We sell small radio-controlled toys under our own brand and have them made under contract. We want a mini toy quadcopter drone for indoor flying, sold with a hand controller and a charging lead that we already stock.

1. Volume: 200,000 a year. Works cost at most 6 US dollars for the aircraft and its propeller protection, without controller and lead.
2. Size: with its propellers turning but without protection, it stays inside 75 mm by 75 mm by 27 mm high, the pocket in our box.
3. Mass: 13.6 g with the protection on, so that it hits people and furniture gently.
4. Flight: thrust at least 1.7 times that flying weight. It keeps itself level and holds its height.
5. Endurance: 4 minutes in hover on a charge; recharged within 45 minutes. Supply inside the aircraft: 3.7 V nominal.
6. Charging: from our lead, 5 V, with a 2.0 mm barrel plug for a 0.6 mm pin. The lead holds no charging circuit. No charging below 0 or above 45 °C.
7. Radio: 2.4 GHz, to match our controller; 15 m reach indoors.
8. Propeller protection: packed loose, fitted and removed by the owner without tools. A flat wall must touch it before the blades, from any side in level flight.
9. Abuse: falls of 1 m onto a hard floor, and wall knocks at 1 m/s.
10. Safety: EN IEC 62115. A hand switch must cut the motors without relying on software. The battery must be out of reach without a tool.
11. Maker: a plastics moulder with an electronics assembly line. Its moulds open in one straight line, without side-moving cores. Its thinnest reliable walls are 0.9 mm in stiff plastics and 0.7 mm in soft, easy-flowing ones.

---

**What 13.6 g and a 75 mm pocket allow**

At 13.6 g each rotor carries 3.4 g in hover and must reach 5.8 g. The box pocket limits motor spacing plus propeller diameter to 75 mm. I choose 32 mm propellers on a 35.5 mm square, which sweep 67.5 mm and leave 3.5 mm between neighbouring discs. Filling the pocket would allow 35.7 mm propellers on 39.2 mm centres. They would lift more efficiently, but each arm grows by 2.6 mm, and the pocket keeps no room for fingers. Mass is already the hardest target.

**Four motors without gears**

Brushless motors would last longer, but each needs a three-phase drive: six transistors, 24 in all. A brushed coreless motor needs one, so the cost limit decides for brushed. Gears would add a gear pair and a second shaft to every arm. I put the propeller straight on the shaft.

The bought motor is 6 mm by 12 mm, turns at 60,000 rpm unloaded and stalls at 1.8 A. At 0.6 A it runs at about 60,000 × (1 − 0.6/1.8) = 40,000 rpm and gives about 0.3 mN m. That is 1.26 W at the shaft. Lifting 7.5 g through a 32 mm disc takes 0.45 W ideally, so an efficiency of 36% is enough, which is plausible for blades this small. I estimate 7 to 8 g a rotor on a fresh cell.

Hover needs about 28,000 rpm and 0.15 mN m. The motor's two sintered bronze bushes carry the rotor. The propeller's lift, under 0.08 N, runs through a collar on the commutator hub into the lower bush.

**A small board between two shells**

The circuit board could itself be the frame. Its arms would then have to enclose the motors, in a square of at least 41.5 mm. A board that stops 20 mm from the middle fits in about 29 mm, half the panel area. The board frame would also leave the cell exposed to falls. I use two polypropylene shells that meet at 9.5 mm above the ground, with an X-shaped FR4 board 0.8 mm thick between them.

The cell lies under the board. Above it, the foil would fill the space that the aerial needs. The stack starts on the tub's floor at 2.9 mm: a 7.5 mm cell, a 1.8 mm gap with a foam pad, then the board at 12.2 mm. The charging jack stands on the board and ends at 16.2 mm. The canopy's crown is at 19.4 mm, about 1 mm below the lowest part of the blades.

**Shells from moulds that only open and close**

At 200,000 a year both shells are injection moulded, with main walls of 0.9 mm. ABS would be stiffer, but it needs 0.9 mm everywhere, and the canopy thins to 0.75 mm beside each guard catch. It would also weigh 0.6 g more. Polypropylene fills down to 0.7 mm. The arms are softer for it, so the flight tests must show that they don't shake the gyroscope. Straight-opening moulds also serve the cost limit. Each cooling window in a motor collar appears where a flute in the outside meets a keyway in the inside, so no side core is needed. The belly's vents and latch eyes are formed from below.

Each motor is pushed up into a collar. Four crush ribs stand 5.8 mm across in a 6.1 mm seat and grip the 6.0 mm can. A lip stops the can at the top, and a ledge in the belly lies 0.2 mm below its foot.

**Closed at the arm tips, locked at the middle**

Latches alone would let a child reach the cell. Screws alone would sit 14 mm from the middle and leave the shells free to gape at the motors, 25 mm out. I use both.

At each motor a loop on the belly springs over a lug on the canopy. It gives 0.3 mm over 4.45 mm, and a 1 mm leg then sees 1.5 × 1 × 0.3 / 4.45² = 2.3% strain. Polypropylene takes that often. Four 1.2 × 4.5 mm tapping screws pass through the belly and the board and enter the canopy's bosses by 2.8 mm.

**Propellers held by their bores alone**

The propellers are moulded in polypropylene, which bends in a knock, with blades 0.7 mm thick. At 40,000 rpm the pull where the blade meets the hub, 2.6 mm wide, is about 3 MPa, far below the material's strength. The bore is held to 0.72 to 0.78 mm, so even the widest is tight on a 0.8 mm shaft. The two hands are orange and white, one on each diagonal, so that their torques balance and the assembler can tell them apart.

**Guards the owner can push on**

A full ring round each propeller would weigh more than an open triangle on the outer side only. Each guard reaches 21.8 mm from its shaft, 5.8 mm past the blade tips. Towards a wall square to the side, it still leads the blades by 3.3 mm.

A T-shaped key slides down a slot in the motor collar, and a heel bears on the collar's outside. Two prongs spring about 0.35 mm each, at about 4% strain. That rules out ABS, so the guards are polypropylene. The prongs are 0.7 mm thick at their tips; at 0.6 mm they would be 0.1 mm too thin to fill reliably.

**Current, charging and the hand switch**

Four motors at full throttle draw 2.4 A. The 100 mAh cell is rated 30 C, or 3 A, steady. A slide switch rated 0.3 A can't carry that, so it turns a transistor off, which cuts the supply to all four motors without software.

The lead holds no charging circuit, so the charger sits on the board. It gives 0.2 A and reads a thermistor in the cell. A gyroscope with accelerometer keeps the aircraft level, and a barometer serves height hold. The aerial is a quarter wave at 2.44 GHz: 299.8 / (4 × 2.44) = 30.7 mm of copper wire, bent round under the crown.

Two leads from each motor run through a well under the can and up a channel in the belly. They are soldered 17.9 and 19 mm from the middle, along the arm. Three cell leads pass over the cradle to the board's left side.

**Assembly and repair**

1. Lay the canopy on its back and push in the four motors.
2. Solder jack, aerial and switch to the board; stick on the pad and the cell, and solder the cell's leads.
3. Lay the board on the canopy's bosses and solder the motor leads from its open underside.
4. Press on the belly. Its funnels gather the leads, and a pin through the board lets it close one way only.
5. Drive the screws, press on the propellers and pack the guards.

A propeller pulls off by hand. Changing a motor or the cell means removing the screws, springing the latches and soldering.

**Check against the brief**

- Volume: to be tested on the line; moulding, bought motors and a single board suit it. Cost: not costed; parts, moulding and assembly must still be priced against the 6 dollars. Brushed motors, direct drive and moulds without side cores serve it.
- Size: met, 67.5 by 67.5 by 23.5 mm in a pocket of 75 by 75 by 27 mm.
- Mass: missed. Canopy 1.76, belly 2.11, board with its parts 1.4, cell 3.0, stators 4.1, rotors 1.6, screws and foam 0.3, guards 0.7: about 15.0 g, which is 1.4 g too much. Shell walls of 0.7 mm would save at most 3.87 × 0.2/0.9 = 0.86 g, since the collars and screw bosses can't thin as far, and would soften the arms further; how thin the arms may go has to be worked out. A smaller cell has to save the rest, at least 0.5 g; its endurance and thrust must be worked out, and the charger's 0.2 A and the throttle limit of 3 A, the most that the present cell may take, must come down with it.
- Thrust: to be tested. 4 × 7.5 / 15.0 gives 2.0 on a fresh cell, and less as it drains. Level flight and height hold: to be tested with the firmware, which is separate work.
- Endurance: to be tested. A hovering motor takes about 2.5 V and 0.35 A, or 0.24 A from the cell. With the electronics that is about 1 A in all, and 80 mAh of usable charge lasts 4.8 minutes.
- Recharge: to be tested. 100 mAh at 0.2 A takes 30 minutes, plus the final taper. Supply: met, 3.7 V.
- Charging lead: met by the jack, for a 2.0 mm barrel and with a 0.6 mm pin, and the charger, which runs on 5 V. Temperature limits: to be tested with the thermistor in place.
- Radio: 2.4 GHz met; reach to be tested, since the aerial's tuning is unmeasured.
- Protection: met for a flat wall in level flight. The guards are packed loose and push on without tools; their barbs slope at the back so that they pull off too, with a force still to be measured. The bars lie about 3 mm below the blades, so a thin object above them can still reach a blade. A child's finger can too, so the blades must be tested on a dummy finger at full throttle and, if they cut, get blunter edges at some cost in thrust. I estimate that a guard bears about 4 N at its bow, still to be tested.
- Falls and knocks: to be tested.
- Safety: hand cut-off and tool access met; EN IEC 62115 to be tested.
- Maker's limits: met, with straight-opening moulds and no wall under the 0.7 mm for polypropylene. The canopy thins to about 0.75 mm beside each guard catch and 0.8 mm along the keyways below the collar windows, the belly to about 0.86 mm at the foot of the lead channels, and the guard's prongs to 0.7 mm at their tips. There filling must be watched on the first shots.
- The motors' cooling windows are unsealed, so hair and dust can get in. Running the motors among both must show whether they clog; if they do, the windows must be made narrower or screened.

The model below has neither the thinner shell walls nor the smaller cell yet. Both, the costing and the tests named above hold up its release.

design.py (build123d, millimetres) builds the pieces and their assembly, and ends with product, the parts list, where each made piece names the folder of its shop programs. Its other words: bodies: what moves as one, the first standing still; joins: how the copies of a body hold; joints: a tree, each at 0 in the pose drawn; holds_by: the pair that keeps a setting, or hand, or load; stops: copies that meet at the end of a range; cables: drawn only; order: each copy with the way it comes from, and how far; show: about six seconds of the product at work; beside: lies by the product; yearly: how many are made in a year; spec: the ratings, loads, sizes and flows of such a product; drives: what moves each axis; balances: it walks, flies, swims or balances; tolerances: datums, sizes and fits that matter, by piece. Part 1 of 2:

FILE: design.py
"""Fingertip toy quadcopter: two moulded shells round one X-shaped flight board, four coreless motors and a pouch cell."""
from functools import cache
from math import cos, hypot, pi, radians, sin, sqrt, tan

from build123d import *


# Airframe. The nose points to +y; the switch is in the tail.
MOTOR_PITCH = 35.5
ARM = MOTOR_PITCH / sqrt(2)  # middle to motor shaft
SEAM = 9.5  # height of the joint between canopy and belly
WALL = 0.9  # PP would fill 0.7; the rest keeps the arms stiffer
DRAFT = 1
WAIST_X, WAIST_Y = 11.5, 12  # middle to flank, and to nose and tail
SCOOP_R = 20  # the hollow sides, in plan
SCOOP_LEAN = 2  # their slope at the seam
HULL_R = 24  # the hull ends inside the pods

# Canopy
CROWN, CROWN_R = 19.4, 45
CANOPY_FLANK_R, CANOPY_END_R = 22, 36  # the sides curve in toward the crown
CANOPY_EDGE_R = 1.5
COLLAR_D, COLLAR_STEP = 9, 14.2
CAP_D, COLLAR_TOP = 8, 16.6
LIP_HOLE_D, LIP_T = 4.2, 0.9
COLLAR_WINDOW_W, COLLAR_WINDOWS = 1.45, (60, 120, 240, 300)
SHUT_OFF = 3.5  # each window is a flute outside that meets a keyway inside, at this radius
SEAT_D, SEAT_L, COLLAR_BORE_D = 6.1, 2.5, 7.05  # the motor's seat, and the cored bore below it
CRUSH_D, CRUSH_R, CRUSH_RIBS = 5.8, 0.3, (38, 142, 218, 322)  # ribs in the seat that the can flattens
RIB_OUT, RIB_W, RIB_CAP_W, RIB_TOP = 4.95, 5, 4.6, 16.4  # outer rib of each collar, narrower above the step: carries the lug and takes the guard
LUG_OUT, LUG_W, LUG_H, LUG_LAND = 5.3, 2.7, 1.05, 0.3
SOCKET_IN, SOCKET_OUT, SOCKET_W = 3.05, 4, 2.7  # for the guard's key; the width is that of its mouth
SLOT_W, SLOT_Z = 1.4, 14  # opens the socket's top outward, for the guard's web
CATCH_Z, CATCH_W = 10.8, 3.5  # the socket widens under two ledges, which the guard's barbs catch
OPENING_W, OPENING_TOP = 4.2, 16.3  # for the switch lever; it closes round the charging jack and takes the plug's leverage
SADDLE_END = -5  # a rib under the roof holds the jack down as far as this
BOSS_D, PILOT_D = 2.8, 0.95

# Belly
TUB_Z, TUB_FLAT = 1.8, 8.4  # underside, and half the width of its flat
TUB_BULGE_R = 24  # its sides, in plan
TUB_R, TUB_SLOPE = 5.5, 60
FLOOR = 1.1  # of the tub and the cups
STIFFENER = 0.4  # a rib inside the middle of each flank and the nose leads the melt up to the seam
ARM_Z = 7.3  # underside of the arms
BELLY_FLANK_R, BELLY_NOSE_R, BELLY_TAIL_R = 22, 12, 22
BELLY_EDGE_R = 1.3
BAND_D = 8.9
CUP_TOP_D, CUP_FOOT_D, CUP_Z = 8.3, 7.85, 2
CUP_BORE_D, CUP_MOUTH_D, MOTOR_PLAY = 6.2, 7, 0.2  # round the can's foot, at the seam, and between the can and its ledge
CUP_WINDOW_W, CUP_WINDOW_IN, CUP_WINDOW_TOP = 1.45, 2.2, 3.8
WELL_D, WELL_Z = 5, CUP_Z + FLOOR  # room for the leads under the motor
DUCT_OUT, DUCT_W = 4.7, 3.6  # rib on the inner side of each cup
CHANNEL_OUT, CHANNEL_W, CHANNEL_Z = 3.75, 1.7, CUP_Z + WALL  # the leads' way under the can's rim and up inside the rib
FUNNEL_W, FUNNEL_Z = 3, 7  # gathers the leads into the channel as the belly goes on
PRONG_IN, PRONG_OUT, PRONG_W = 2.7, 3.7, 2.3
LOOP_IN, LOOP_OUT, LOOP_TOP = 5, 6, 11.9  # legs and crossbar are thick enough to fill
LOOP_W, LOOP_GAP = 5.6, 3.1
LOOP_Z, LOOP_ROOT = 5.4, 6.3  # above the root the legs stand free of the cup, long enough to spring over the lug at 2% strain
LATCH_PLAY = 0.2  # over the lug; the screws close the seam
VENTS, VENT_W, VENT_PITCH = 4, 2, 3.2
VENT_TOP, VENT_RAMP_Z, VENT_RAMP_IN = 6.6, 4.3, 1.1  # each slot begins with a ramp in the wall
VENT_END = 9  # the slots end in the floor, this far from the middle
CRADLE_Y, CRADLE_L, CRADLE_TOP, CELL_PLAY = 4, 4, 6.2, 0.2  # four ribs beside the cell; the nose and tail walls stop its ends
KEY_PIN_D, KEY_PIN_TOP, KEY_HOLE_D = 1.4, 13.8, 1.6  # a pin on one rib passes through the board, so that the belly closes one way only
SCREW_X, SCREW_Y = 9.8, 10
POST_D, POST_FLOOR, POCKET_D, SCREW_HOLE_D = 4.35, 0.9, 2.5, 1.4

# Pan-head tapping screws
SCREW_D, SCREW_L, SCREW_HEAD_D, SCREW_HEAD_H = 1.2, 4.5, 2.3, 1

# Flight board
BOARD_Z, BOARD_T = 12.2, 0.8
BOARD_INSET = 1.6  # from the shells' outline at the seam; leaves 0.25 to the canopy's wall
BOARD_TIP, BOARD_TIP_R = 20, 0.8
MOTOR_PADS = (19, 17.9)  # along each arm: plus, minus
CELL_PADS, THERMISTOR_PAD = ((-7.9, -3.5), (-7.9, 4.5)), (-8.35, -4.75)  # plus and minus; the cell's third lead
MOTOR_PAD_HOLE, CELL_PAD_HOLE = 0.5, 0.7

# Aerial: a quarter wave at 2.44 GHz, which stands up from the board and runs round under the crown
AERIAL_D, AERIAL_L, AERIAL_HOLE = 0.4, 30.7, 0.6
AERIAL_X, AERIAL_Y, AERIAL_FRONT, AERIAL_H = 7.6, 1.9, 7, 3.6  # its pad, the y of its middle run, and its height over the board
AERIAL_KNEE_R, AERIAL_R = 1, 3

# Slide switch C&K JS102011SAQN under the board, and charging jack on top of it
SWITCH_L, SWITCH_W, SWITCH_H, SWITCH_Y = 9, 3.6, 3.5, -9.05  # close behind the tail wall, so that the lever stands out of it
LEVER, LEVER_L, SWITCH_TRAVEL = 1.5, 2, 2
SWITCH_PIN_PITCH, SWITCH_PIN_L = 2.5, 1.8
SWITCH_PEG_PITCH, SWITCH_PEG_D, SWITCH_PEG_HOLE = 6.8, 0.7, 0.9
JACK_W, JACK_L, JACK_H, JACK_Y = 4, 7, 3.2, -7.9
JACK_MOUTH_D, JACK_PIN_D, JACK_DEPTH = 2.1, 0.6, 6.2  # takes the barrel of a 2.0 x 0.6 DC plug
JACK_TABS, JACK_TAB_W, JACK_TAB_OUT = (-1.1, 2.4), 1.2, 0.5  # from its middle: the shell's two anchors, and the two contacts
JACK_PEG_PITCH, JACK_PEG_Y, JACK_PEG_D, JACK_PEG_HOLE = 1.6, -0.9, 0.6, 0.7  # two pegs in the board take the plug's push

# Cell 751517 and its pad
CELL_T, CELL_W, CELL_L = 7.5, 15, 17  # the length includes the pouch's flat sealed end
SEAL_L, SEAL_T, PROTECTION_L = 2, 0.3, 2  # that end, which is as wide as the cell, and what the protection board, folded onto it, adds
CELL_NOSE, CELL_Z = 8.9, TUB_Z + FLOOR
TAPE_L = SEAL_L + PROTECTION_L
CELL_TAIL = CELL_NOSE - CELL_L - PROTECTION_L
TAPE_Z, TAPE_H, TAPE_LEFT, TAPE_RIGHT = 0.2, 5, -5.9, 3.2
TAPE_T, TAPE_R = 0.1, 2.4
SHOULDER_Y = CELL_TAIL + TAPE_L  # where the pouch steps down to its sealed end
KEY_PIN = ((CELL_W + KEY_PIN_D) / 2 + CELL_PLAY, -CRADLE_Y)
PAD_L, PAD_W, PAD_T, PAD_CORNER_R = 13, 13, 2.5, 1  # fitted, it is squeezed by 28%; drawn at its free thickness, into the cell
PAD_Y = CELL_NOSE - (CELL_L - SEAL_L) / 2

# Coreless motor 6 x 12; z = 0 is the can's front face
MOTOR_D, MOTOR_L, CAN_WALL = 6, 12, 0.3
MOTOR_Z = COLLAR_TOP - LIP_T
SHAFT_D, SHAFT_OUT = 0.8, 5
SLEEVE_D, BUSH_D, BUSH_L, NOSE_H = 2.2, 1.7, 1.2, 0.4
MAGNET_D, MAGNET_TOP, MAGNET_END = 4.1, -1.4, -8
WINDING_OD, WINDING_ID, WINDING_TOP, WINDING_END = 5.1, 4.4, -0.7, -9.2
COMMUTATOR_D, COMMUTATOR_END, DISC_T = 1.4, -10.7, 0.7
THRUST_D, END_FLOAT = 1.4, 0.15  # a collar on the commutator's hub carries the propeller's lift on the lower bush
END_CAP_T, END_CAP_SUNK = 0.8, 0.3
BRUSH_T, BRUSH_H, BRUSH_L = 0.1, 0.5, 2.6
BRUSH_PRELOAD = 0.04  # each brush is drawn unbent, so far into the commutator that it presses on
LEAD_D, CELL_LEAD_D = 0.5, 0.7

# Propellers; z = 0 is the hub's lower end
PROP_D, PROP_Z = 32, 16.5
HUB_D, HUB_H, HUB_TOP_R = 3, 7, 1
HUB_BORE_D, HUB_BORE_BAND = 0.75, 0.06  # formed by a ground pin, and pressed on the 0.8 shaft
HUB_BORE_L = MOTOR_Z + SHAFT_OUT - PROP_Z  # the shaft's end stops the hub clear of the motor's nose
BLADE_Z = 5
BLADE = [(0.8, 2.3, 28), (3, 3.2, 26), (6, 4.4, 22), (9, 5, 18), (12, 4.7, 15), (14, 3.9, 14), (15.3, 2.6, 13), (PROP_D / 2, 1, 13)]  # radius, chord in plan, blade angle
BLADE_T = 0.7  # the thinnest that PP fills
CAMBER = 0.03

# Guards; the origin is on the motor's axis, at the top of the collar's rib and halfway up the bar
GUARD_REACH, GUARD_SPREAD = 21.8, 24  # outer radius, and half the angle between the spokes
GUARD_ROOT, GUARD_ROOT_W, GUARD_ROOT_R = 2.7, 4, 4.4  # where the spokes begin, and the hollow round the collar
GUARD_BAR, GUARD_H, GUARD_CORNER_R, GUARD_EYE_R = 2, 1.8, 3.5, 1.2
HEEL_IN, HEEL_T, HEEL_W, HEEL_L = 4.92, 1.5, 4.6, 2.3  # the block between the spokes, which bears on the outside of the rib
KEY_IN, KEY_OUT, KEY_W, WEB_W = 3.1, 3.98, 2.6, 1.3  # a T key: its web runs in the slot, its flange in the socket
PRONG_GAP, KEY_TIP_W, KEY_L = 1.05, 2.55, 6.75  # below the web the key is two springy prongs, 0.7 thick at their tips
BARB, BARB_H = 0.35, 0.3  # each with a barb, whose back slopes so that the guard pulls off
GUARDS_FITTED, GUARDS_Y = False, 44

BELOW, ABOVE = (Align.CENTER, Align.CENTER, Align.MAX), (Align.CENTER, Align.CENTER, Align.MIN)
PODS = PolarLocations(ARM, 4, 45).locations  # x points outward along each arm
TAIL_AXIS = Location((0, -WAIST_Y - SCOOP_R, 0), (0, 0, -90))  # the middle of the tail's hollow
SCREWS = [(x * SCREW_X, y * SCREW_Y) for x, y in ((1, 1), (-1, 1), (-1, -1), (1, -1))]


def turned(points, rounds=()):
    """A solid of revolution about z from (radius, z) corners; rounds: (corner number, radius)."""
    with BuildPart() as solid:
        with BuildSketch(Plane.XZ) as profile:
            with BuildLine():
                Polyline(points, close=True)
            make_face()
            for corner, radius in rounds:
                fillet(profile.vertices().sort_by_distance((*points[corner], 0))[0], radius)
        revolve(axis=Axis.Z)
    return solid.part


def bar(x0, x1, width, z0, z1, taper=DRAFT, corner=0):
    """A block along x that stands on z0 and narrows toward z1."""
    with BuildPart() as block:
        with Locations(((x0 + x1) / 2, 0, (z0 + z1) / 2)):
            Box(abs(x1 - x0), width, abs(z1 - z0))
        if corner:
            fillet(block.edges().filter_by(Axis.Z), corner)
        if taper:
            draft([f for f in block.faces() if abs(f.normal_at().Z) < 0.5], Plane((0, 0, z0), z_dir=(0, 0, z1 - z0)), taper)
    return block.part


def scoop(curve_r, far_z, inset):
    """One hollow side about its own axis: near upright at the seam, it curves away on curve_r toward far_z."""
    way = 1 if far_z > SEAM else -1
    mid_r, mid_z = SCOOP_R + curve_r * cos(radians(SCOOP_LEAN)), SEAM - way * curve_r * sin(radians(SCOOP_LEAN))
    arc = [(mid_r - sqrt((curve_r - inset) ** 2 - (z - mid_z) ** 2), z) for z in (SEAM - way, (SEAM + far_z) / 2, far_z)]
    with BuildPart() as solid:
        with BuildSketch(Plane.XZ):
            with BuildLine():
                ThreePointArc(*arc)
                Polyline(arc[2], (0, far_z), (0, SEAM - way), arc[0])
            make_face()
        revolve(axis=Axis.Z)
    return solid.part


def hull(blank, flank_r, nose_r, tail_r, far_z, edge_r, inset):
    """Scoops flanks, nose and tail out of a round blank and blends the edges that this leaves."""
    flanks = PolarLocations(WAIST_X + SCOOP_R, 2) * scoop(flank_r, far_z, inset)
    ends = [place * scoop(curve_r, far_z, inset) for place, curve_r in zip(PolarLocations(WAIST_Y + SCOOP_R, 2, 90), (nose_r, tail_r))]
    with BuildPart() as body:
        add(blank)
        add(flanks + ends, mode=Mode.SUBTRACT)
        edges = [e for e in body.edges(Select.NEW) if abs(e.center().Z - SEAM) > 0.1 and hypot(e.center().X, e.center().Y) < HULL_R - 0.1]
        fillet(edges, edge_r - inset)
    return body.part


@cache
def canopy_hull(inset=0):
    """The canopy between the pods as one solid; with an inset, the room inside it."""
    rim = CROWN - CROWN_R + sqrt((CROWN_R - inset) ** 2 - HULL_R**2)
    with BuildPart() as dome:
        with BuildSketch(Plane.XZ):
            with BuildLine():
                RadiusArc((0, CROWN - inset), (HULL_R, rim), CROWN_R - inset)
                Polyline((HULL_R, rim), (HULL_R, SEAM), (0, SEAM), (0, CROWN - inset))
            make_face()
        revolve(axis=Axis.Z)
    return hull(dome.part, CANOPY_FLANK_R, CANOPY_END_R, CANOPY_END_R, CROWN + 1, CANOPY_EDGE_R, inset)


@cache
def belly_hull(inset=0):
    """The tub and arms as one solid; with an inset, the room inside them."""
    slope = radians(TUB_SLOPE)
    neck_r = (ARM_Z - TUB_Z) / (1 - cos(slope)) - TUB_R
    start = (TUB_FLAT, TUB_Z + inset)
    turn = (TUB_FLAT + (TUB_R - inset) * sin(slope), TUB_Z + TUB_R - (TUB_R - inset) * cos(slope))
    end = (TUB_FLAT + (TUB_R + neck_r) * sin(slope), ARM_Z + inset)
    axis_x, far = TUB_FLAT - TUB_BULGE_R, HULL_R + TUB_FLAT
    with BuildPart() as bowl:
        with BuildSketch(Plane.XZ):
            with BuildLine():
                RadiusArc(start, turn, inset - TUB_R)
                RadiusArc(turn, end, neck_r + inset)
                Polyline(end, (far, end[1]), (far, SEAM), (axis_x, SEAM), (axis_x, start[1]), start)
            make_face()
        revolve(axis=Axis((axis_x, 0, 0), (0, 0, 1)))
        split(bisect_by=Plane.YZ)
        mirror(about=Plane.YZ)
        Cylinder(HULL_R, 2 * SEAM + 2, mode=Mode.INTERSECT)
    return hull(bowl.part, BELLY_FLANK_R, BELLY_NOSE_R, BELLY_TAIL_R, TUB_Z + inset - 0.2, BELLY_EDGE_R, inset)


@cache
def collar():
    """The outside of one motor collar, with its slotted rib and its latch lug."""
    lean = tan(radians(DRAFT))
    step_r, top_r = COLLAR_D / 2 - lean * (COLLAR_STEP - SEAM), CAP_D / 2 - lean * (COLLAR_TOP - COLLAR_STEP)
    with BuildPart() as pod:
        add(turned([(0, SEAM), (COLLAR_D / 2, SEAM), (step_r, COLLAR_STEP), (CAP_D / 2, COLLAR_STEP), (top_r, COLLAR_TOP), (0, COLLAR_TOP)], [(2, 0.25), (3, 0.15), (4, 0.4)]))
        for width, out, top in ((RIB_W, RIB_OUT, COLLAR_STEP - 0.05), (RIB_CAP_W, RIB_OUT - 0.01, RIB_TOP)):
            rib = bar(0, out, width, SEAM, top, DRAFT / 2, 1)
            add(rib.fillet(0.15, rib.edges().group_by(Axis.Z)[-1]))
        add(bar(SOCKET_OUT - 0.2, RIB_OUT + 1, SLOT_W, COLLAR_TOP, SLOT_Z, DRAFT / 2), mode=Mode.SUBTRACT)
        add(bar(RIB_OUT - 1, LUG_OUT, LUG_W, SEAM, SEAM + LUG_H))
        with Locations(*[Rotation(0, 0, angle) for angle in COLLAR_WINDOWS]):
            add(bar(SHUT_OFF, COLLAR_D, COLLAR_WINDOW_W, COLLAR_TOP + 0.1, COLLAR_STEP + 0.1, DRAFT / 2), mode=Mode.SUBTRACT)
    return pod.part


@cache
def collar_room():
    """The inside of one collar: motor seat with its crush ribs, four cooling windows, the guard's socket and the lug's lead-in."""
    seat_z = MOTOR_Z - SEAT_L
    with BuildPart() as room:
        add(turned([(0, SEAM), (COLLAR_BORE_D / 2 + 0.05, SEAM), (COLLAR_BORE_D / 2, seat_z - 0.6), (SEAT_D / 2 + 0.03, seat_z), (SEAT_D / 2, MOTOR_Z),
                    (LIP_HOLE_D / 2 + 0.02, MOTOR_Z), (LIP_HOLE_D / 2, COLLAR_TOP), (0, COLLAR_TOP)]))
        with Locations(*[Rotation(0, 0, angle) for angle in COLLAR_WINDOWS]):
            add(bar(1, SHUT_OFF + 0.09, COLLAR_WINDOW_W - 0.1, SEAM, MOTOR_Z, DRAFT / 2))
        with Locations(*[Rotation(0, 0, angle) for angle in CRUSH_RIBS]), Locations((CRUSH_D / 2 + CRUSH_R, 0, 0)):
            add(turned([(0, seat_z), (0.1, seat_z), (CRUSH_R, seat_z + 0.6), (CRUSH_R, MOTOR_Z), (0, MOTOR_Z)]), mode=Mode.SUBTRACT)
        socket = bar(1, SOCKET_OUT, SOCKET_W, COLLAR_TOP, SEAM, -DRAFT / 2, 0.1)
        add(socket - bar(0, SOCKET_IN, CAP_D, MOTOR_Z, COLLAR_TOP + 1, 0))
        add(bar(1, SOCKET_OUT + 0.08, CATCH_W, SEAM, CATCH_Z, DRAFT / 2, 0.2))
        with BuildSketch(Plane.XZ):
            Polygon((RIB_OUT, SEAM), (LUG_OUT + 0.1, SEAM), (LUG_OUT + 0.1, SEAM + LUG_H - LUG_LAND), (LUG_OUT, SEAM + LUG_H - LUG_LAND), align=None)
        extrude(amount=LUG_W / 2 + 0.1, both=True)
    return room.part


@cache
def canopy_outside():
    with BuildPart() as outside:
        add(canopy_hull())
        with Locations(*PODS):
            add(collar())
    return outside.part


@cache
def canopy_room():
    board_top, pilot_end = BOARD_Z + BOARD_T, BOARD_Z - POST_FLOOR + SCREW_L + 0.5
    with BuildPart() as room:
        add(canopy_hull(WALL))
        with Locations(*PODS):
            add(collar_room())
        with Locations(Rotation(0, 0, 90)):  # the jack's saddle
            add(bar(-WAIST_Y, SADDLE_END, WALL, OPENING_TOP, CROWN, -DRAFT), mode=Mode.SUBTRACT)
        with Locations((0, -WAIST_Y, 0)):  # opening in the tail
            add(bar(-OPENING_W / 2, OPENING_W / 2, 6, OPENING_TOP, SEAM, -DRAFT / 2))
        with Locations(*SCREWS):  # bosses
            add(turned([(0, pilot_end), (PILOT_D / 2 - 0.02, pilot_end), (PILOT_D / 2, board_top + 0.15), (PILOT_D / 2 + 0.15, board_top),
                        (BOSS_D / 2, board_top), (BOSS_D / 2 + 0.1, CROWN), (0, CROWN)]), mode=Mode.SUBTRACT)
    return room.part


def make_canopy():
    with BuildPart() as canopy:
        add(canopy_outside())
        add(canopy_room(), mode=Mode.SUBTRACT)
    return canopy.part


@cache
def cup():
    """The outside of one motor cup up to the seam, with its lead duct, its prongs and the cheeks of its latch loop."""
    with BuildPart() as pod:
        add(turned([(0, SEAM), (BAND_D / 2, SEAM), (BAND_D / 2 - 0.04, ARM_Z + 0.2), (CUP_TOP_D / 2, ARM_Z - 0.1), (CUP_FOOT_D / 2, CUP_Z), (0, CUP_Z)], [(2, 0.5), (4, 0.25)]))
        add(bar(-DUCT_OUT, 0, DUCT_W, ARM_Z + 0.5, CUP_Z + 0.3, corner=0.6))
        with PolarLocations(0, 4):
            add(bar(PRONG_IN, PRONG_OUT, PRONG_W, CUP_Z + 0.3, 0, 1.5 * DRAFT, 0.3))
        cheeks = bar(0, LOOP_OUT, LOOP_W, SEAM, LOOP_Z, DRAFT / 2, 0.4)
        add(cheeks.fillet(0.3, cheeks.edges().group_by(Axis.Z)[0]) - bar(-1, 2, LOOP_W + 1, SEAM, LOOP_Z - 1))
    return pod.part


@cache
def loop():
    """The arch of one latch loop, above the seam."""
    with BuildPart() as arch:
        add(bar(LOOP_IN, LOOP_OUT, LOOP_W, SEAM, LOOP_TOP, DRAFT / 2, 0.4) + bar(LOOP_IN, LOOP_OUT - 0.4, LOOP_W, SEAM, LOOP_TOP, DRAFT / 2))
        with BuildSketch(Plane.YZ) as face:
            with Locations((0, SEAM)):
                RectangleRounded(LOOP_W + 0.2, 2 * (LOOP_TOP - SEAM), 1)
        extrude(amount=LOOP_OUT + 1, mode=Mode.INTERSECT)
    return arch.part


@cache
def cup_room():
    """The inside of one cup: a ledge stops the motor above a well, and a funnel leads into the channel for its leads"""
    ledge, floor = MOTOR_Z - MOTOR_L - MOTOR_PLAY, ARM_Z + WALL
    with BuildPart() as room:
        add(turned([(0, SEAM), (CUP_MOUTH_D / 2 + 0.05, SEAM), (CUP_MOUTH_D / 2, floor - 0.2), (CUP_TOP_D / 2 - WALL, FUNNEL_Z), (CUP_BORE_D / 2, ledge),
                    (WELL_D / 2, ledge), (WELL_D / 2 - 0.02, WELL_Z), (0, WELL_Z)]))
        with BuildSketch(Plane.YZ.offset(-0.3)):
            side = [(CHANNEL_W / 2, CHANNEL_Z), (CHANNEL_W / 2 + 0.05, FUNNEL_Z), (FUNNEL_W / 2, floor + 0.1), (FUNNEL_W / 2 + 0.02, SEAM)]
            Polygon(*side, *[(-y, z) for y, z in reversed(side)], align=None)
        channel = extrude(amount=-CHANNEL_OUT, mode=Mode.PRIVATE)
        add(channel & bar(-CHANNEL_OUT, 0, CUP_MOUTH_D, CHANNEL_Z, SEAM, -DRAFT / 2))
    return room.part


@cache
def cup_windows():
    """What is cut into one cup from below: four windows, and the eye of the latch loop."""
    with BuildPart() as cuts:
        with BuildSketch(Plane.XY.offset(CUP_Z - 0.1)):
            with PolarLocations(0, 4, 45):
                flare = CUP_WINDOW_W / CUP_FOOT_D
                Polygon(*[(r, side * r * flare) for r, side in ((CUP_WINDOW_IN, -1), (BAND_D / 2, -1), (BAND_D / 2, 1), (CUP_WINDOW_IN, 1))], align=None)
        extrude(amount=CUP_WINDOW_TOP - CUP_Z + 0.1, taper=DRAFT)
        add(bar(0, LOOP_OUT + 1, LOOP_GAP + 0.15, LOOP_Z - 0.5, SEAM + LUG_H + LATCH_PLAY)
            - turned([(0, LOOP_Z - 1), (BAND_D / 2 - 0.1, LOOP_Z - 1), (BAND_D / 2 + 0.05, LOOP_TOP), (0, LOOP_TOP)]))
    return cuts.part


@cache
def latch_slots():
    """The gaps between the cups and the legs of their loops"""
    lean = (SEAM - LOOP_ROOT) * tan(radians(DRAFT / 2))
    with BuildPart() as slot:
        add(bar(1, LOOP_IN, LOOP_W + 1, SEAM, LOOP_ROOT, DRAFT / 2))
        fillet(slot.edges().group_by(Axis.Z)[0].sort_by(Axis.X)[-1], 0.3)
        add(turned([(0, LOOP_Z), (LOOP_IN, LOOP_Z), (LOOP_IN, LOOP_ROOT), (BAND_D / 2 + lean, LOOP_ROOT), (BAND_D / 2, SEAM), (0, SEAM)], [(3, 0.3)]), mode=Mode.SUBTRACT)
    return Compound([pod * slot.part for pod in PODS])


def posts():
    """Four posts that carry the board"""
    with BuildPart() as solid:
        with Locations(*SCREWS):
            add(turned([(0, TUB_Z), (POST_D / 2 + 0.1, TUB_Z), (POST_D / 2, BOARD_Z), (0, BOARD_Z)], [(2, 0.3)]))
    return solid.part


def screw_pockets():
    head_z = BOARD_Z - POST_FLOOR
    with BuildPart() as solid:
        with Locations(*SCREWS):
            add(turned([(0, TUB_Z), (POCKET_D / 2 + 0.08, TUB_Z), (POCKET_D / 2, head_z), (SCREW_HOLE_D / 2 + 0.02, head_z), (SCREW_HOLE_D / 2, BOARD_Z), (0, BOARD_Z)]))
    return solid.part


@cache
def belly_outside():
    with BuildPart() as outside:
        add(belly_hull())
        add(posts().split(Plane.XY.offset(SEAM)))
        add(screw_pockets(), mode=Mode.SUBTRACT)
        fillet([e for e in outside.edges(Select.NEW) if e.center().Z < ARM_Z], 0.25)
        add(key_pin().split(Plane.XY.offset(SEAM)))
        with Locations(*PODS):
            add(cup())
            add(loop())
    return outside.part


def cradle():
    """Two ribs with a lead-in stand square to each flank beside the cell"""
    side, flank = CELL_W / 2 + CELL_PLAY, (WAIST_X + SCOOP_R, 0)
    with BuildPart() as ribs:
        for at in ((side, CRADLE_Y), (side, -CRADLE_Y)):
            with Locations(Plane((*at, 0), x_dir=Vector(flank) - Vector(at), z_dir=(0, 0, 1)).location):
                add(bar(-1, CRADLE_L, WALL, CRADLE_TOP, TUB_Z, -DRAFT / 2))
        mirror(about=Plane.YZ)
        for z, flare in ((TUB_Z, DRAFT / 2), (CRADLE_TOP - 0.4, 30)):
            with BuildSketch(Plane.XY.offset(z)):
                Rectangle(2 * side, 2 * WAIST_Y)
            extrude(amount=CRADLE_TOP - z + 0.1, taper=-flare, mode=Mode.SUBTRACT)
    return ribs.part


def key_pin():
    """It stands on the right rear rib of the cradle"""
    tip_r = KEY_PIN_D / 2 - 0.05
    return Location(KEY_PIN) * turned([(0, TUB_Z + WALL / 2), (KEY_PIN_D / 2 + 0.05, TUB_Z + WALL / 2), (tip_r, KEY_PIN_TOP - 0.5), (tip_r - 0.2, KEY_PIN_TOP), (0, KEY_PIN_TOP)])


@cache
def belly_room():
    back_r = SCOOP_R + VENT_RAMP_IN + WALL  # the tail is thickened behind the vents' ramps
    backing = turned([(0, 0), (0, VENT_TOP), (SCOOP_R + WALL, VENT_TOP), (back_r, VENT_RAMP_Z + 0.2), (back_r + 0.1, 0)], [(3, 0.5)])
    behind_vents = bar(-VENTS * VENT_PITCH / 2, VENTS * VENT_PITCH / 2, 3 * WAIST_Y, TUB_Z, SEAM)
    with BuildPart() as room:
        add(belly_hull(WALL))
        split(bisect_by=Plane.XY.offset(CELL_Z))
        add(TAIL_AXIS * backing & behind_vents, mode=Mode.SUBTRACT)
        add([posts(), cradle(), key_pin()], mode=Mode.SUBTRACT)
        for waist, heading in ((WAIST_X, 0), (WAIST_Y, 90), (WAIST_X, 180)):
            add(bar(waist - WALL - STIFFENER, waist, WALL, SEAM, TUB_Z, -DRAFT / 2), rotation=(0, 0, heading), mode=Mode.SUBTRACT)
        with Locations(*PODS):
            add(cup_room())
    return room.part


@cache
def belly_openings():
    """The tub's vents, whose ramps follow the hollow of the tail, and the cups' windows; all are formed from below."""
    ramp = turned([(SCOOP_R, VENT_TOP), (SCOOP_R, 0), (SCOOP_R + WAIST_Y, 0), (SCOOP_R + WAIST_Y, VENT_RAMP_Z), (SCOOP_R + VENT_RAMP_IN, VENT_RAMP_Z)])
    with BuildPart() as cuts:
        with Locations((0, -WAIST_Y - VENT_END, 0)), GridLocations(VENT_PITCH, 0, VENTS, 1):
            add(bar(-VENT_W / 2, VENT_W / 2, 2 * WAIST_Y, TUB_Z - 0.1, VENT_TOP + 1))
        add(TAIL_AXIS * ramp, mode=Mode.INTERSECT)
        with Locations(*PODS):
            add(cup_windows())
    return cuts.part


def make_belly():
    with BuildPart() as belly:
        add(belly_outside())
        add(belly_room(), mode=Mode.SUBTRACT)
        add(belly_openings(), mode=Mode.SUBTRACT)
        add(latch_slots(), mode=Mode.SUBTRACT)
    return belly.part


def blade_section(radius, chord, angle):
    """A cambered plate with round edges, across the blade; its leading edge is at +y, and high."""
    slope, half = tan(radians(angle)), BLADE_T / 2 / cos(radians(angle))
    flat = chord / 2 - min(0.5, chord / 3)

    def point(y, side):
        return Vector(radius, y, BLADE_Z + slope * y + CAMBER * chord * (1 - (y / flat) ** 2) * abs(side) + side * half)

    back, face = (Edge.make_three_point_arc(*(point(side * y, side) for y in (-flat, 0, flat))) for side in (1, -1))
    nose = Edge.make_spline([back @ 1, point(chord / 2, 0), face @ 0], [back % 1, (0, 0, -1), face % 0])
    tail = Edge.make_spline([face @ 1, point(-chord / 2, 0), back @ 0], [face % 1, (0, 0, 1), back % 0])
    return Face(Wire([back, nose, face, tail]))


def make_orange_propeller():
    """Two blades on a tall hub; it lifts when it turns anticlockwise seen from above."""
    lean = tan(radians(DRAFT))
    waist = (BLADE_Z - 1.2, BLADE_Z + 0.7)
    sections = [blade_section(*row) for row in BLADE]
    with BuildPart() as blade:
        loft(sections)
    with BuildPart() as prop:
        add(turned([(HUB_BORE_D / 2 + 0.15, 0), (HUB_D / 2 - lean * waist[0], 0), (HUB_D / 2, waist[0]), (HUB_D / 2, waist[1]), (HUB_D / 2 - 0.03, HUB_H), (0, HUB_H),
                    (0, HUB_BORE_L), (HUB_BORE_D / 2, HUB_BORE_L), (HUB_BORE_D / 2, 0.3)], [(4, HUB_TOP_R)]))
        with PolarLocations(0, 2):
            add(blade)
    return prop.part


def make_white_propeller():
    """The other hand: it lifts when it turns clockwise."""
    return mirror(make_orange_propeller(), Plane.XZ)


def key_side():
    """One side of the guard's key as (y, z), from its top to the crest of its barb"""
    back = CATCH_Z - RIB_TOP + 0.03
    half = KEY_W / 2 + 0.05
    return [(KEY_W / 2 - 0.01, GUARD_H / 2), (half, back), (half + BARB, back - BARB_H)]


def guard_hollow():
    """What the guard's root leaves free round the collar."""
    return turned([(0, -KEY_L), (GUARD_ROOT_R - 0.06, -KEY_L), (GUARD_ROOT_R + 0.01, GUARD_H), (0, GUARD_H)])


def make_guard():
    """A rounded triangle of bar. Its root slides down the collar's rib on a T key, which takes the knocks; two barbed prongs keep it on."""
    far = 1.2 * GUARD_REACH
    wide = GUARD_ROOT_W / 2 + (far - GUARD_ROOT) * tan(radians(GUARD_SPREAD))
    side = [*key_side(), (KEY_TIP_W / 2, -KEY_L), (PRONG_GAP / 2 + 0.04, -KEY_L), (PRONG_GAP / 2, -HEEL_L - 0.4), (PRONG_GAP / 4, -HEEL_L)]
    with BuildPart() as key:
        with BuildSketch(Plane.YZ.offset(KEY_IN)):
            Polygon(*side, *[(-y, z) for y, z in reversed(side)], align=None)
        extrude(amount=GUARD_ROOT_R + 0.5 - KEY_IN)
        with BuildSketch(Plane.XZ):
            Polygon((KEY_IN, GUARD_H), (KEY_IN, -HEEL_L), (KEY_IN + 0.04, -KEY_L), (KEY_OUT - 0.04, -KEY_L), (KEY_OUT, -HEEL_L), (KEY_OUT, 0), (HEEL_IN, 0), (HEEL_IN, GUARD_H), align=None)
        extrude(amount=KEY_W, both=True, mode=Mode.INTERSECT)
        add(bar(KEY_OUT - 0.3, HEEL_IN + 0.5, WEB_W, 0.5, -HEEL_L, 0))
    with BuildPart() as guard:
        with BuildSketch() as plan:
            Polygon((GUARD_ROOT, GUARD_ROOT_W / 2), (GUARD_ROOT, -GUARD_ROOT_W / 2), (far, -wide), (far, wide), align=None)
            with Locations((GUARD_ROOT, 0)):
                Circle(GUARD_REACH - GUARD_ROOT, mode=Mode.INTERSECT)
            fillet(plan.vertices().group_by(Axis.X)[1], GUARD_CORNER_R)
            with BuildSketch(mode=Mode.PRIVATE) as eye:
                add(offset(plan.sketch, -GUARD_BAR, mode=Mode.PRIVATE))
                split(bisect_by=Plane.YZ.offset(HEEL_IN + HEEL_T + 0.1))
                fillet(eye.vertices().group_by(Axis.X)[0], GUARD_EYE_R)
            fillet(plan.vertices().group_by(Axis.X)[0], 0.9)
            add(eye, mode=Mode.SUBTRACT)
        extrude(amount=GUARD_H / 2, both=True)
        fillet(guard.edges().group_by(Axis.Z)[-1], 0.75)
        fillet(guard.edges().group_by(Axis.Z)[0], 0.3)
        add([guard_hollow(), bar(0, HEEL_IN, 2 * GUARD_REACH, 0, -GUARD_H, 0)], mode=Mode.SUBTRACT)
        heel = bar(HEEL_IN, HEEL_IN + HEEL_T, HEEL_W, 0, -HEEL_L, DRAFT / 2, 0.3)
        add(heel.chamfer(0.2, None, heel.edges().group_by(Axis.Z)[0]))
        add(key)
    return guard.part


def board_outline():
    """The X-shaped board: the shells' outline, set in, with the arms cut short"""
    with BuildSketch() as outline:
        Rectangle(2 * BOARD_TIP, 2 * BOARD_TIP, rotation=45)
        with PolarLocations(WAIST_X + SCOOP_R, 2):
            Circle(SCOOP_R + BOARD_INSET, mode=Mode.SUBTRACT)
        with PolarLocations(WAIST_Y + SCOOP_R, 2, 90):
            Circle(SCOOP_R + BOARD_INSET, mode=Mode.SUBTRACT)
        fillet([v for v in outline.vertices() if hypot(v.X, v.Y) > BOARD_TIP - 1], BOARD_TIP_R)
    return outline.sketch


def make_flight_board():
    outline = board_outline()
    with BuildPart() as board:
        extrude(outline, amount=BOARD_T)
        with Locations(*SCREWS):
            Hole(SCREW_HOLE_D / 2)
        for radius in MOTOR_PADS:
            with PolarLocations(radius, 4, 45):
                Hole(MOTOR_PAD_HOLE / 2)
        with Locations(*CELL_PADS):
            Hole(CELL_PAD_HOLE / 2)
        with Locations(THERMISTOR_PAD):
            Hole(MOTOR_PAD_HOLE / 2)
        with Locations((AERIAL_X, AERIAL_Y)):
            Hole(AERIAL_HOLE / 2)
        with Locations(KEY_PIN):
            Hole(KEY_HOLE_D / 2)
        with Locations((0, SWITCH_Y)), GridLocations(SWITCH_PEG_PITCH, 0, 2, 1):
            Hole(SWITCH_PEG_HOLE / 2)
        with Locations((0, JACK_Y + JACK_PEG_Y)), GridLocations(JACK_PEG_PITCH, 0, 2, 1):
            Hole(JACK_PEG_HOLE / 2)
    return board.part


def aerial_runs():
    """The aerial's lengths from corner to corner: up from the board's underside, forward, across, and back"""
    runs = [BOARD_T + AERIAL_H, AERIAL_FRONT - AERIAL_Y, 2 * AERIAL_X]
    corners = (2 - pi / 2) * (AERIAL_KNEE_R + 2 * AERIAL_R)
    return [*runs, BOARD_T + AERIAL_L + corners - sum(runs)]


def make_aerial():
    """Solid wire, which keeps its bends; its foot is at the origin, flush with the board's underside."""
    up, forward, across, back = aerial_runs()
    with BuildPart() as aerial:
        with BuildLine() as path:
            FilletPolyline((0, 0, 0), (0, 0, up), (0, forward - AERIAL_R - 0.5, up), radius=AERIAL_KNEE_R)
            FilletPolyline((0, forward - AERIAL_R - 0.5, up), (0, forward, up), (-across, forward, up), (-across, forward - back, up), radius=AERIAL_R)
        with BuildSketch():
            Circle(AERIAL_D / 2)
        sweep(path=path.wire())
    return aerial.part


def make_switch_body():
    """Surface-mount slide switch; it hangs under z = 0 with its lever toward -y."""
    with BuildPart() as body:
        Box(SWITCH_L, SWITCH_W, SWITCH_H, align=BELOW)
        with Locations((0, -SWITCH_W / 2, -SWITCH_H / 2)):
            Box(LEVER + SWITCH_TRAVEL, 2.4, LEVER + 0.1, mode=Mode.SUBTRACT)
        with Locations((0, 0, -SWITCH_H / 2)):  # the carriage's track
            Box(LEVER + SWITCH_TRAVEL, 1.7, LEVER + 0.8, mode=Mode.SUBTRACT)
        with Locations((0, (SWITCH_W + SWITCH_PIN_L) / 2, 0)), GridLocations(SWITCH_PIN_PITCH, 0, 3, 1):
            Box(0.6, SWITCH_PIN_L, 0.3, align=BELOW)
        with GridLocations(SWITCH_PEG_PITCH, 0, 2, 1):
            Cylinder(SWITCH_PEG_D / 2, 0.5, align=ABOVE)
    return body.part


def make_switch_lever():
    with BuildPart() as lever:
        with Locations((0, 0, -SWITCH_H / 2)):
            Box(LEVER, 1.6, LEVER + 0.7)
            Box(LEVER, SWITCH_W / 2 + LEVER_L, LEVER, align=(Align.CENTER, Align.MAX, Align.CENTER))
        chamfer(lever.edges().group_by(Axis.Y)[0], 0.15)
    return lever.part


def make_charging_jack():
    """Surface-mount DC jack with four solder tabs and two pegs; it stands on z = 0 with its mouth toward -y."""
    mouth = Plane.XZ.offset(JACK_L / 2)
    with BuildPart() as jack:
        Box(JACK_W, JACK_L, JACK_H, align=ABOVE)
        with BuildSketch(mouth), Locations((0, JACK_H / 2)):
            Circle(JACK_MOUTH_D / 2)
        extrude(amount=-JACK_DEPTH, mode=Mode.SUBTRACT)
        with BuildSketch(mouth.offset(-JACK_DEPTH)), Locations((0, JACK_H / 2)):
            Circle(JACK_PIN_D / 2)
        extrude(amount=JACK_DEPTH - 0.8)
        with Locations(*[(0, y, 0) for y in JACK_TABS]):
            Box(JACK_W + 2 * JACK_TAB_OUT, JACK_TAB_W, 0.15, align=ABOVE)
        with Locations((0, JACK_PEG_Y, 0)), GridLocations(JACK_PEG_PITCH, 0, 2, 1):
            Cylinder(JACK_PEG_D / 2, 0.6, align=BELOW)
    return jack.part


def cell_end(inset=0):
    """The protection board, folded onto the cell's tabs; without an inset, as large as it is when taped."""
    with BuildPart() as end:
        with Locations(((TAPE_LEFT + TAPE_RIGHT) / 2, (TAPE_L + inset) / 2, TAPE_Z + TAPE_H / 2)):
            Box(TAPE_RIGHT - TAPE_LEFT, TAPE_L - inset, TAPE_H - 2 * inset)
        fillet(end.edges().filter_by(Axis.X).group_by(Axis.Y)[0], TAPE_R - inset)
    return end.part


def make_cell():
    """The foil pouch, whose taped end begins at y = 0; its sealed end and its protection board are drawn in one with it"""
    end = cell_end(TAPE_T)
    with BuildPart() as cell:
        with Locations((0, TAPE_L + (CELL_L - SEAL_L) / 2, 0)):
            Box(CELL_W, CELL_L - SEAL_L, CELL_T, align=ABOVE)
        fillet(cell.edges().filter_by(Axis.Y), 0.3 * CELL_T)
        fillet(cell.edges().group_by(Axis.Y)[-1], 1.2)
        with Locations((0, TAPE_L - SEAL_L / 2, TAPE_Z + TAPE_H / 2)):
            Box(CELL_W, SEAL_L, SEAL_T)
        add(end)
    return cell.part


def make_insulating_tape():
    """Folded round the protection board."""
    outside, inside = cell_end(), cell_end(TAPE_T)
    with BuildPart() as tape:
        add(outside)
        add(inside, mode=Mode.SUBTRACT)
    return tape.part


def make_foam_pad():
    """Adhesive on both faces: it covers the pouch's flat top, presses it onto the tub's floor and gives as it swells"""
    with BuildPart() as pad:
        with BuildSketch():
            RectangleRounded(PAD_L, PAD_W, PAD_CORNER_R)
        extrude(amount=PAD_T)
    return pad.part


def tube(outer, inner, z0, z1):
    return turned([(inner / 2, z0), (outer / 2, z0), (outer / 2, z1), (inner / 2, z1)])


def make_motor_can():
    inside = MOTOR_D / 2 - CAN_WALL
    return turned([(SLEEVE_D / 2, 0), (MOTOR_D / 2, 0), (MOTOR_D / 2, -MOTOR_L), (inside, -MOTOR_L), (inside, -CAN_WALL), (SLEEVE_D / 2 + CAN_WALL, -CAN_WALL),
                   (SLEEVE_D / 2 + CAN_WALL, MAGNET_TOP + 0.2), (SLEEVE_D / 2, MAGNET_TOP + 0.2)], [(1, 0.4), (2, 0.18)])


def make_motor_sleeve():
    return tube(SLEEVE_D, BUSH_D, MAGNET_END, NOSE_H)


def make_motor_magnet():
    return tube(MAGNET_D, SLEEVE_D, MAGNET_END, MAGNET_TOP)


def make_motor_bush():
    return tube(BUSH_D, SHAFT_D + 0.04, 0, BUSH_L)


def make_motor_end_cap():
    """Closes the can and bears the shaft's tail; two posts hold the brushes."""
    with BuildPart() as cap:
        with Locations((0, 0, END_CAP_SUNK - MOTOR_L)):
            Cylinder(MOTOR_D / 2 - CAN_WALL, END_CAP_T, align=ABOVE)
        with Locations((0, 0, END_CAP_SUNK + END_CAP_T - MOTOR_L)), PolarLocations(0, 2):
            with Locations((BRUSH_L - 0.7, COMMUTATOR_D / 2 + 0.07, 0)):
                Box(0.6, 0.9, 1, align=ABOVE)
    return cap.part


def make_motor_brush():
    with BuildPart() as brush:
        with Locations((BRUSH_L / 2 - 1, (COMMUTATOR_D + BRUSH_T) / 2 - BRUSH_PRELOAD, COMMUTATOR_END + 0.2)):
            Box(BRUSH_L, BRUSH_T, BRUSH_H, align=ABOVE)
    return brush.part


def make_clockwise_motor_end_cap():
    return mirror(make_motor_end_cap(), Plane.XZ)


def make_clockwise_motor_brush():
    """The brushes trail the commutator, so each hand of motor has its own."""
    return mirror(make_motor_brush(), Plane.XZ)


def make_motor_shaft():
    tail = END_CAP_SUNK + END_CAP_T - MOTOR_L
    return turned([(0, tail), (SHAFT_D / 2, tail), (SHAFT_D / 2, SHAFT_OUT), (0, SHAFT_OUT)], [(1, 0.2), (2, 0.2)])


def make_motor_winding():
    return tube(WINDING_OD, WINDING_ID, WINDING_END, WINDING_TOP)


def make_motor_commutator():
    disc_top, collar_top = WINDING_END + DISC_T, MAGNET_END - END_FLOAT
    return turned([(SHAFT_D / 2, COMMUTATOR_END), (COMMUTATOR_D / 2, COMMUTATOR_END), (COMMUTATOR_D / 2, WINDING_END), (WINDING_ID / 2, WINDING_END),
                   (WINDING_ID / 2, disc_top), (THRUST_D / 2, disc_top), (THRUST_D / 2, collar_top), (SHAFT_D / 2, collar_top)])


def make_screw():
    with BuildPart() as screw:
        add(turned([(0, SCREW_HEAD_H), (SCREW_HEAD_D / 2, SCREW_HEAD_H), (SCREW_HEAD_D / 2, 0), (SCREW_D / 2, 0), (SCREW_D / 2, 0.8 * SCREW_D - SCREW_L),
                    (0.15, -SCREW_L), (0, -SCREW_L)], [(1, 0.55)]))
        with Locations((0, 0, SCREW_HEAD_H)), PolarLocations(0, 2, 0, 180):  # cross recess
            Box(1.3, 0.3, 0.6, align=BELOW, mode=Mode.SUBTRACT)
    return screw.part

# The rotors, in the order of PODS: name, propeller, angle of the blades, colours of the leads (plus, minus)
# The motors are two articles: clockwise ones with red and blue leads under the white propellers, anticlockwise ones with white and black under the orange
ROTORS = [("front right", "White propeller-1", 109, ("red", "blue")), ("front left", "Orange propeller-1", 72, ("white", "black")),
          ("rear left", "White propeller-2", 94, ("red", "blue")), ("rear right", "Orange propeller-2", 63, ("white", "black"))]
MOTORS = [pod * Location((0, 0, MOTOR_Z)) for pod in PODS]
CLOCKWISE, ANTICLOCKWISE = MOTORS[0::2], MOTORS[1::2]
PROPS = [Location((pod.position.X, pod.position.Y, PROP_Z), (0, 0, rotor[2])) for pod, rotor in zip(PODS, ROTORS)]
# The guards are packed loose, and lie behind the aircraft with their keys up; the owner pushes each onto the rib of a collar.
GUARDS = [pod * Location((0, 0, RIB_TOP)) if GUARDS_FITTED else Location((0, GUARDS_Y, GUARD_H / 2), (180, 0, 0)) * Location((0, 0, 0), (0, 0, pod.orientation.Z))
          for pod in PODS]

if __name__ == "__main__":
    orange, white, guard, screw = make_orange_propeller(), make_white_propeller(), make_guard(), make_screw()
    can, sleeve, magnet, bush, end_cap, brush = make_motor_can(), make_motor_sleeve(), make_motor_magnet(), make_motor_bush(), make_motor_end_cap(), make_motor_brush()
    shaft, winding, commutator = make_motor_shaft(), make_motor_winding(), make_motor_commutator()
    clockwise_end_cap, clockwise_brush = make_clockwise_motor_end_cap(), make_clockwise_motor_brush()
    assembly = Compound(children=[
        Location((0, 0, 0)) * make_canopy(),  # Canopy-1
        Location((0, 0, 0)) * make_belly(),  # Belly-1
        Location((0, 0, BOARD_Z)) * make_flight_board(),  # Flight board-1
        Location((0, SWITCH_Y, BOARD_Z)) * make_switch_body(),  # Switch body-1
        Location((-SWITCH_TRAVEL / 2, SWITCH_Y, BOARD_Z)) * make_switch_lever(),  # Switch lever-1
        Location((0, JACK_Y, BOARD_Z + BOARD_T)) * make_charging_jack(),  # Charging jack-1
        Location((AERIAL_X, AERIAL_Y, BOARD_Z)) * make_aerial(),  # Aerial-1
        Location((0, CELL_TAIL, CELL_Z)) * make_cell(),  # Cell-1
        Location((0, CELL_TAIL, CELL_Z)) * make_insulating_tape(),  # Insulating tape-1
        Location((0, PAD_Y, BOARD_Z - PAD_T)) * make_foam_pad(),  # Foam pad-1
        *[place * can for place in ANTICLOCKWISE],  # Motor can
        *[place * sleeve for place in ANTICLOCKWISE],  # Motor sleeve
        *[place * magnet for place in ANTICLOCKWISE],  # Motor magnet
        *[place * Location((0, 0, z)) * bush for place in ANTICLOCKWISE for z in (NOSE_H - BUSH_L, MAGNET_END)],  # Motor bush
        *[place * end_cap for place in ANTICLOCKWISE],  # Motor end cap
        *[place * Location((0, 0, 0), (0, 0, turn)) * brush for place in ANTICLOCKWISE for turn in (0, 180)],  # Motor brush
        *[place * shaft for place in ANTICLOCKWISE],  # Motor shaft
        *[place * winding for place in ANTICLOCKWISE],  # Motor winding
        *[place * commutator for place in ANTICLOCKWISE],  # Motor commutator
        *[place * can for place in CLOCKWISE],  # Clockwise motor can
        *[place * sleeve for place in CLOCKWISE],  # Clockwise motor sleeve
        *[place * magnet for place in CLOCKWISE],  # Clockwise motor magnet
        *[place * Location((0, 0, z)) * bush for place in CLOCKWISE for z in (NOSE_H - BUSH_L, MAGNET_END)],  # Clockwise motor bush
        *[place * clockwise_end_cap for place in CLOCKWISE],  # Clockwise motor end cap
        *[place * Location((0, 0, 0), (0, 0, turn)) * clockwise_brush for place in CLOCKWISE for turn in (0, 180)],  # Clockwise motor brush
        *[place * shaft for place in CLOCKWISE],  # Clockwise motor shaft
        *[place * winding for place in CLOCKWISE],  # Clockwise motor winding
        *[place * commutator for place in CLOCKWISE],  # Clockwise motor commutator
        *[place * white for place in PROPS[0::2]],  # White propeller
        *[place * orange for place in PROPS[1::2]],  # Orange propeller
        *[Location((x, y, BOARD_Z - POST_FLOOR), (180, 0, 0)) * screw for x, y in SCREWS],  # Screw
        *[place * guard for place in GUARDS],  # Guard
    ])


def motor_lead(pod, pad_r, side, colour):
    """From the end cap through the well, up the cup's channel, and in a slack bow along the arm to its pad"""
    y, run, low = side * (LEAD_D / 2 + 0.05), -(CHANNEL_OUT + MOTOR_D / 2) / 2 - 0.05, CHANNEL_Z + LEAD_D / 2 + 0.02
    way = [((0.6, y, MOTOR_Z - MOTOR_L + END_CAP_SUNK), (-1, 0, -1.5)), ((-1.4, y, low), (-1, 0, 0)), ((-2.4, y, low), (-1, 0, 0)),
           ((run, y, CHANNEL_Z + 1.4), (0, 0, 1)), ((run, y, ARM_Z + 0.6), (0, 0, 1)), ((run - 1.5, y, SEAM - 0.1), (-1, 0, 0)),
           ((pad_r - ARM - 0.4, y, SEAM + 1.3), (0, 0, 1)), ((pad_r - ARM, 0, BOARD_Z), (0, 0, 1))]
    return {"d": LEAD_D, "finish": f"{colour} plastic",
            "through": [["airframe", (pod * Location(point)).position, Vector(heading).rotate(Axis.Z, pod.orientation.Z).normalized()] for point, heading in way]}


def cell_lead(pad, d, rise, colour):
    """From the taped end over the cradle and along the cell's left side, up to its pad"""
    z = CRADLE_TOP + CELL_LEAD_D / 2 + 0.1 + rise
    return {"d": d, "finish": f"{colour} plastic",
            "through": [["airframe", (TAPE_LEFT, SHOULDER_Y - 1.6, z - 0.3), (-1, 0, 0.4)], ["airframe", (-CELL_W / 2 - 1.1, SHOULDER_Y + 0.1, z + 0.2), (0, 1, 0.4)],
                        ["airframe", (*pad, BOARD_Z), (0, 0, 1)]]}


def motor_piece(k, part):
    """The name of a part of motor k, counted in the order of PODS."""
    return f"Clockwise motor {part}" if k % 2 else f"Motor {part}"


def motor_copy(k, part):
    return f"{motor_piece(k, part)}-{(k + 1) // 2}"


def motor_parts(k):
    second = 2 * ((k + 1) // 2)
    return [*(motor_copy(k, part) for part in STATOR + ROTOR), *(f"{motor_piece(k, part)}-{n}" for part in ("bush", "brush") for n in (second - 1, second))]


def spin(turns):
    """Each rotor the way in which its blades lift."""
    return {f"{name} rotor": 360 * n * (1 if prop.startswith("Orange") else -1) for (name, prop, *_), n in zip(ROTORS, turns)}


MOTOR = "coreless motor 6 x 12, {}, shaft 0.8 x 5, 3.7 V, 60000 rpm unloaded, 0.6 A under load, 1.8 A stalled"
MOTOR_HANDS = {1: "clockwise (CW), red and blue leads", 2: "anticlockwise (CCW), white and black leads"}
MOTOR_PARTS = {"can": ("steel, nickel plated", "nickel", 0.45), "sleeve": ("brass", "brass", 0.08), "magnet": ("neodymium magnet", "dark grey paint", 0.44),
               "bush": ("sintered bronze", "bronze", 0.013), "end cap": ("PA6", "#2a9fd8 plastic", 0.025), "brush": ("silver alloy", "silver", 0.001),
               "shaft": ("stainless steel", "steel", 0.06), "winding": ("copper", "copper", 0.2), "commutator": ("PA6 with silver segments", "#e8dcc0 plastic", 0.02)}
CELL = ("lithium polymer pouch cell 751517, 3.7 V, 100 mAh, high rate: 30 C steady, 60 C burst, 2 C charge; "
        "with protection board (8 A trip), 10 k thermistor and three leads, 19 long overall")
SWITCH = "slide switch C&K JS102011SAQN, SPDT, surface mount, right angle, 2 mm travel, 0.3 A"
STATOR, ROTOR = ("can", "sleeve", "magnet", "end cap"), ("shaft", "winding", "commutator")
FOUR = range(1, 5)
UP, DOWN = [0, 0, 1], [0, 0, -1]

product = {
    "name": "Fingertip toy quadcopter",
    "yearly": 200000,
    "pieces": {
        "Canopy": {"folder": "canopy", "material": "PP", "finish": "#0c0c0e plastic"},
        "Belly": {"folder": "belly", "material": "PP", "finish": "white plastic"},
        "Orange propeller": {"folder": "orange_propeller", "material": "PP", "finish": "#f07c10 plastic"},
        "White propeller": {"folder": "white_propeller", "material": "PP", "finish": "white plastic"},
        "Guard": {"folder": "guard", "material": "PP", "finish": "white plastic"},
        "Flight board": {"folder": "flight_board", "material": "FR4", "finish": "black plastic"},
        "Aerial": {"folder": "aerial", "material": "copper", "finish": "copper"},
        "Foam pad": {"folder": "foam_pad", "material": "foam", "finish": "black foam"},
        "Switch body": {"bought": SWITCH, "material": "PA6 in a steel frame", "finish": "dark grey plastic", "grams": 0.2},
        "Switch lever": {"bought": SWITCH, "material": "PA6", "finish": "#c9a560 plastic", "grams": 0.02},
        "Charging jack": {"bought": "DC jack 2.0 x 0.6, surface mount with four tabs and two pegs, 5 V 0.5 A", "material": "PA6", "finish": "#2a2a2c plastic", "grams": 0.12},
        "Cell": {"bought": CELL, "material": "foil pouch, lithium polymer", "finish": "aluminium", "grams": 3},
        "Insulating tape": {"bought": "polyimide adhesive tape, 0.1 thick", "material": "polyimide", "finish": "#d9a514 plastic", "grams": 0.013},
        **{motor_piece(k, part): {"bought": MOTOR.format(hand), "material": material, "finish": finish, "grams": grams}
           for k, hand in MOTOR_HANDS.items() for part, (material, finish, grams) in MOTOR_PARTS.items()},
        "Screw": {"bought": "TAPPING 1.2x4.5"},
    },
    "bodies": {"airframe": [], "slider": ["Switch lever-1"],
               **{f"{name} rotor": [prop, *(motor_copy(k, part) for part in ROTOR)] for k, (name, prop, *_) in zip(FOUR, ROTORS)}},
    "joints": [*({"name": f"{name} rotor", "type": "hinge", "on": "airframe", "moves": f"{name} rotor", "at": place.position, "axis": [0, 0, 1]} for (name, *_), place in zip(ROTORS, MOTORS)),
               {"name": "power", "type": "slide", "on": "airframe", "moves": "slider", "at": [0, SWITCH_Y, BOARD_Z - SWITCH_H / 2], "axis": [1, 0, 0], "range": [0, SWITCH_TRAVEL],
                "holds_by": ["Switch lever-1", "Switch body-1"]}],
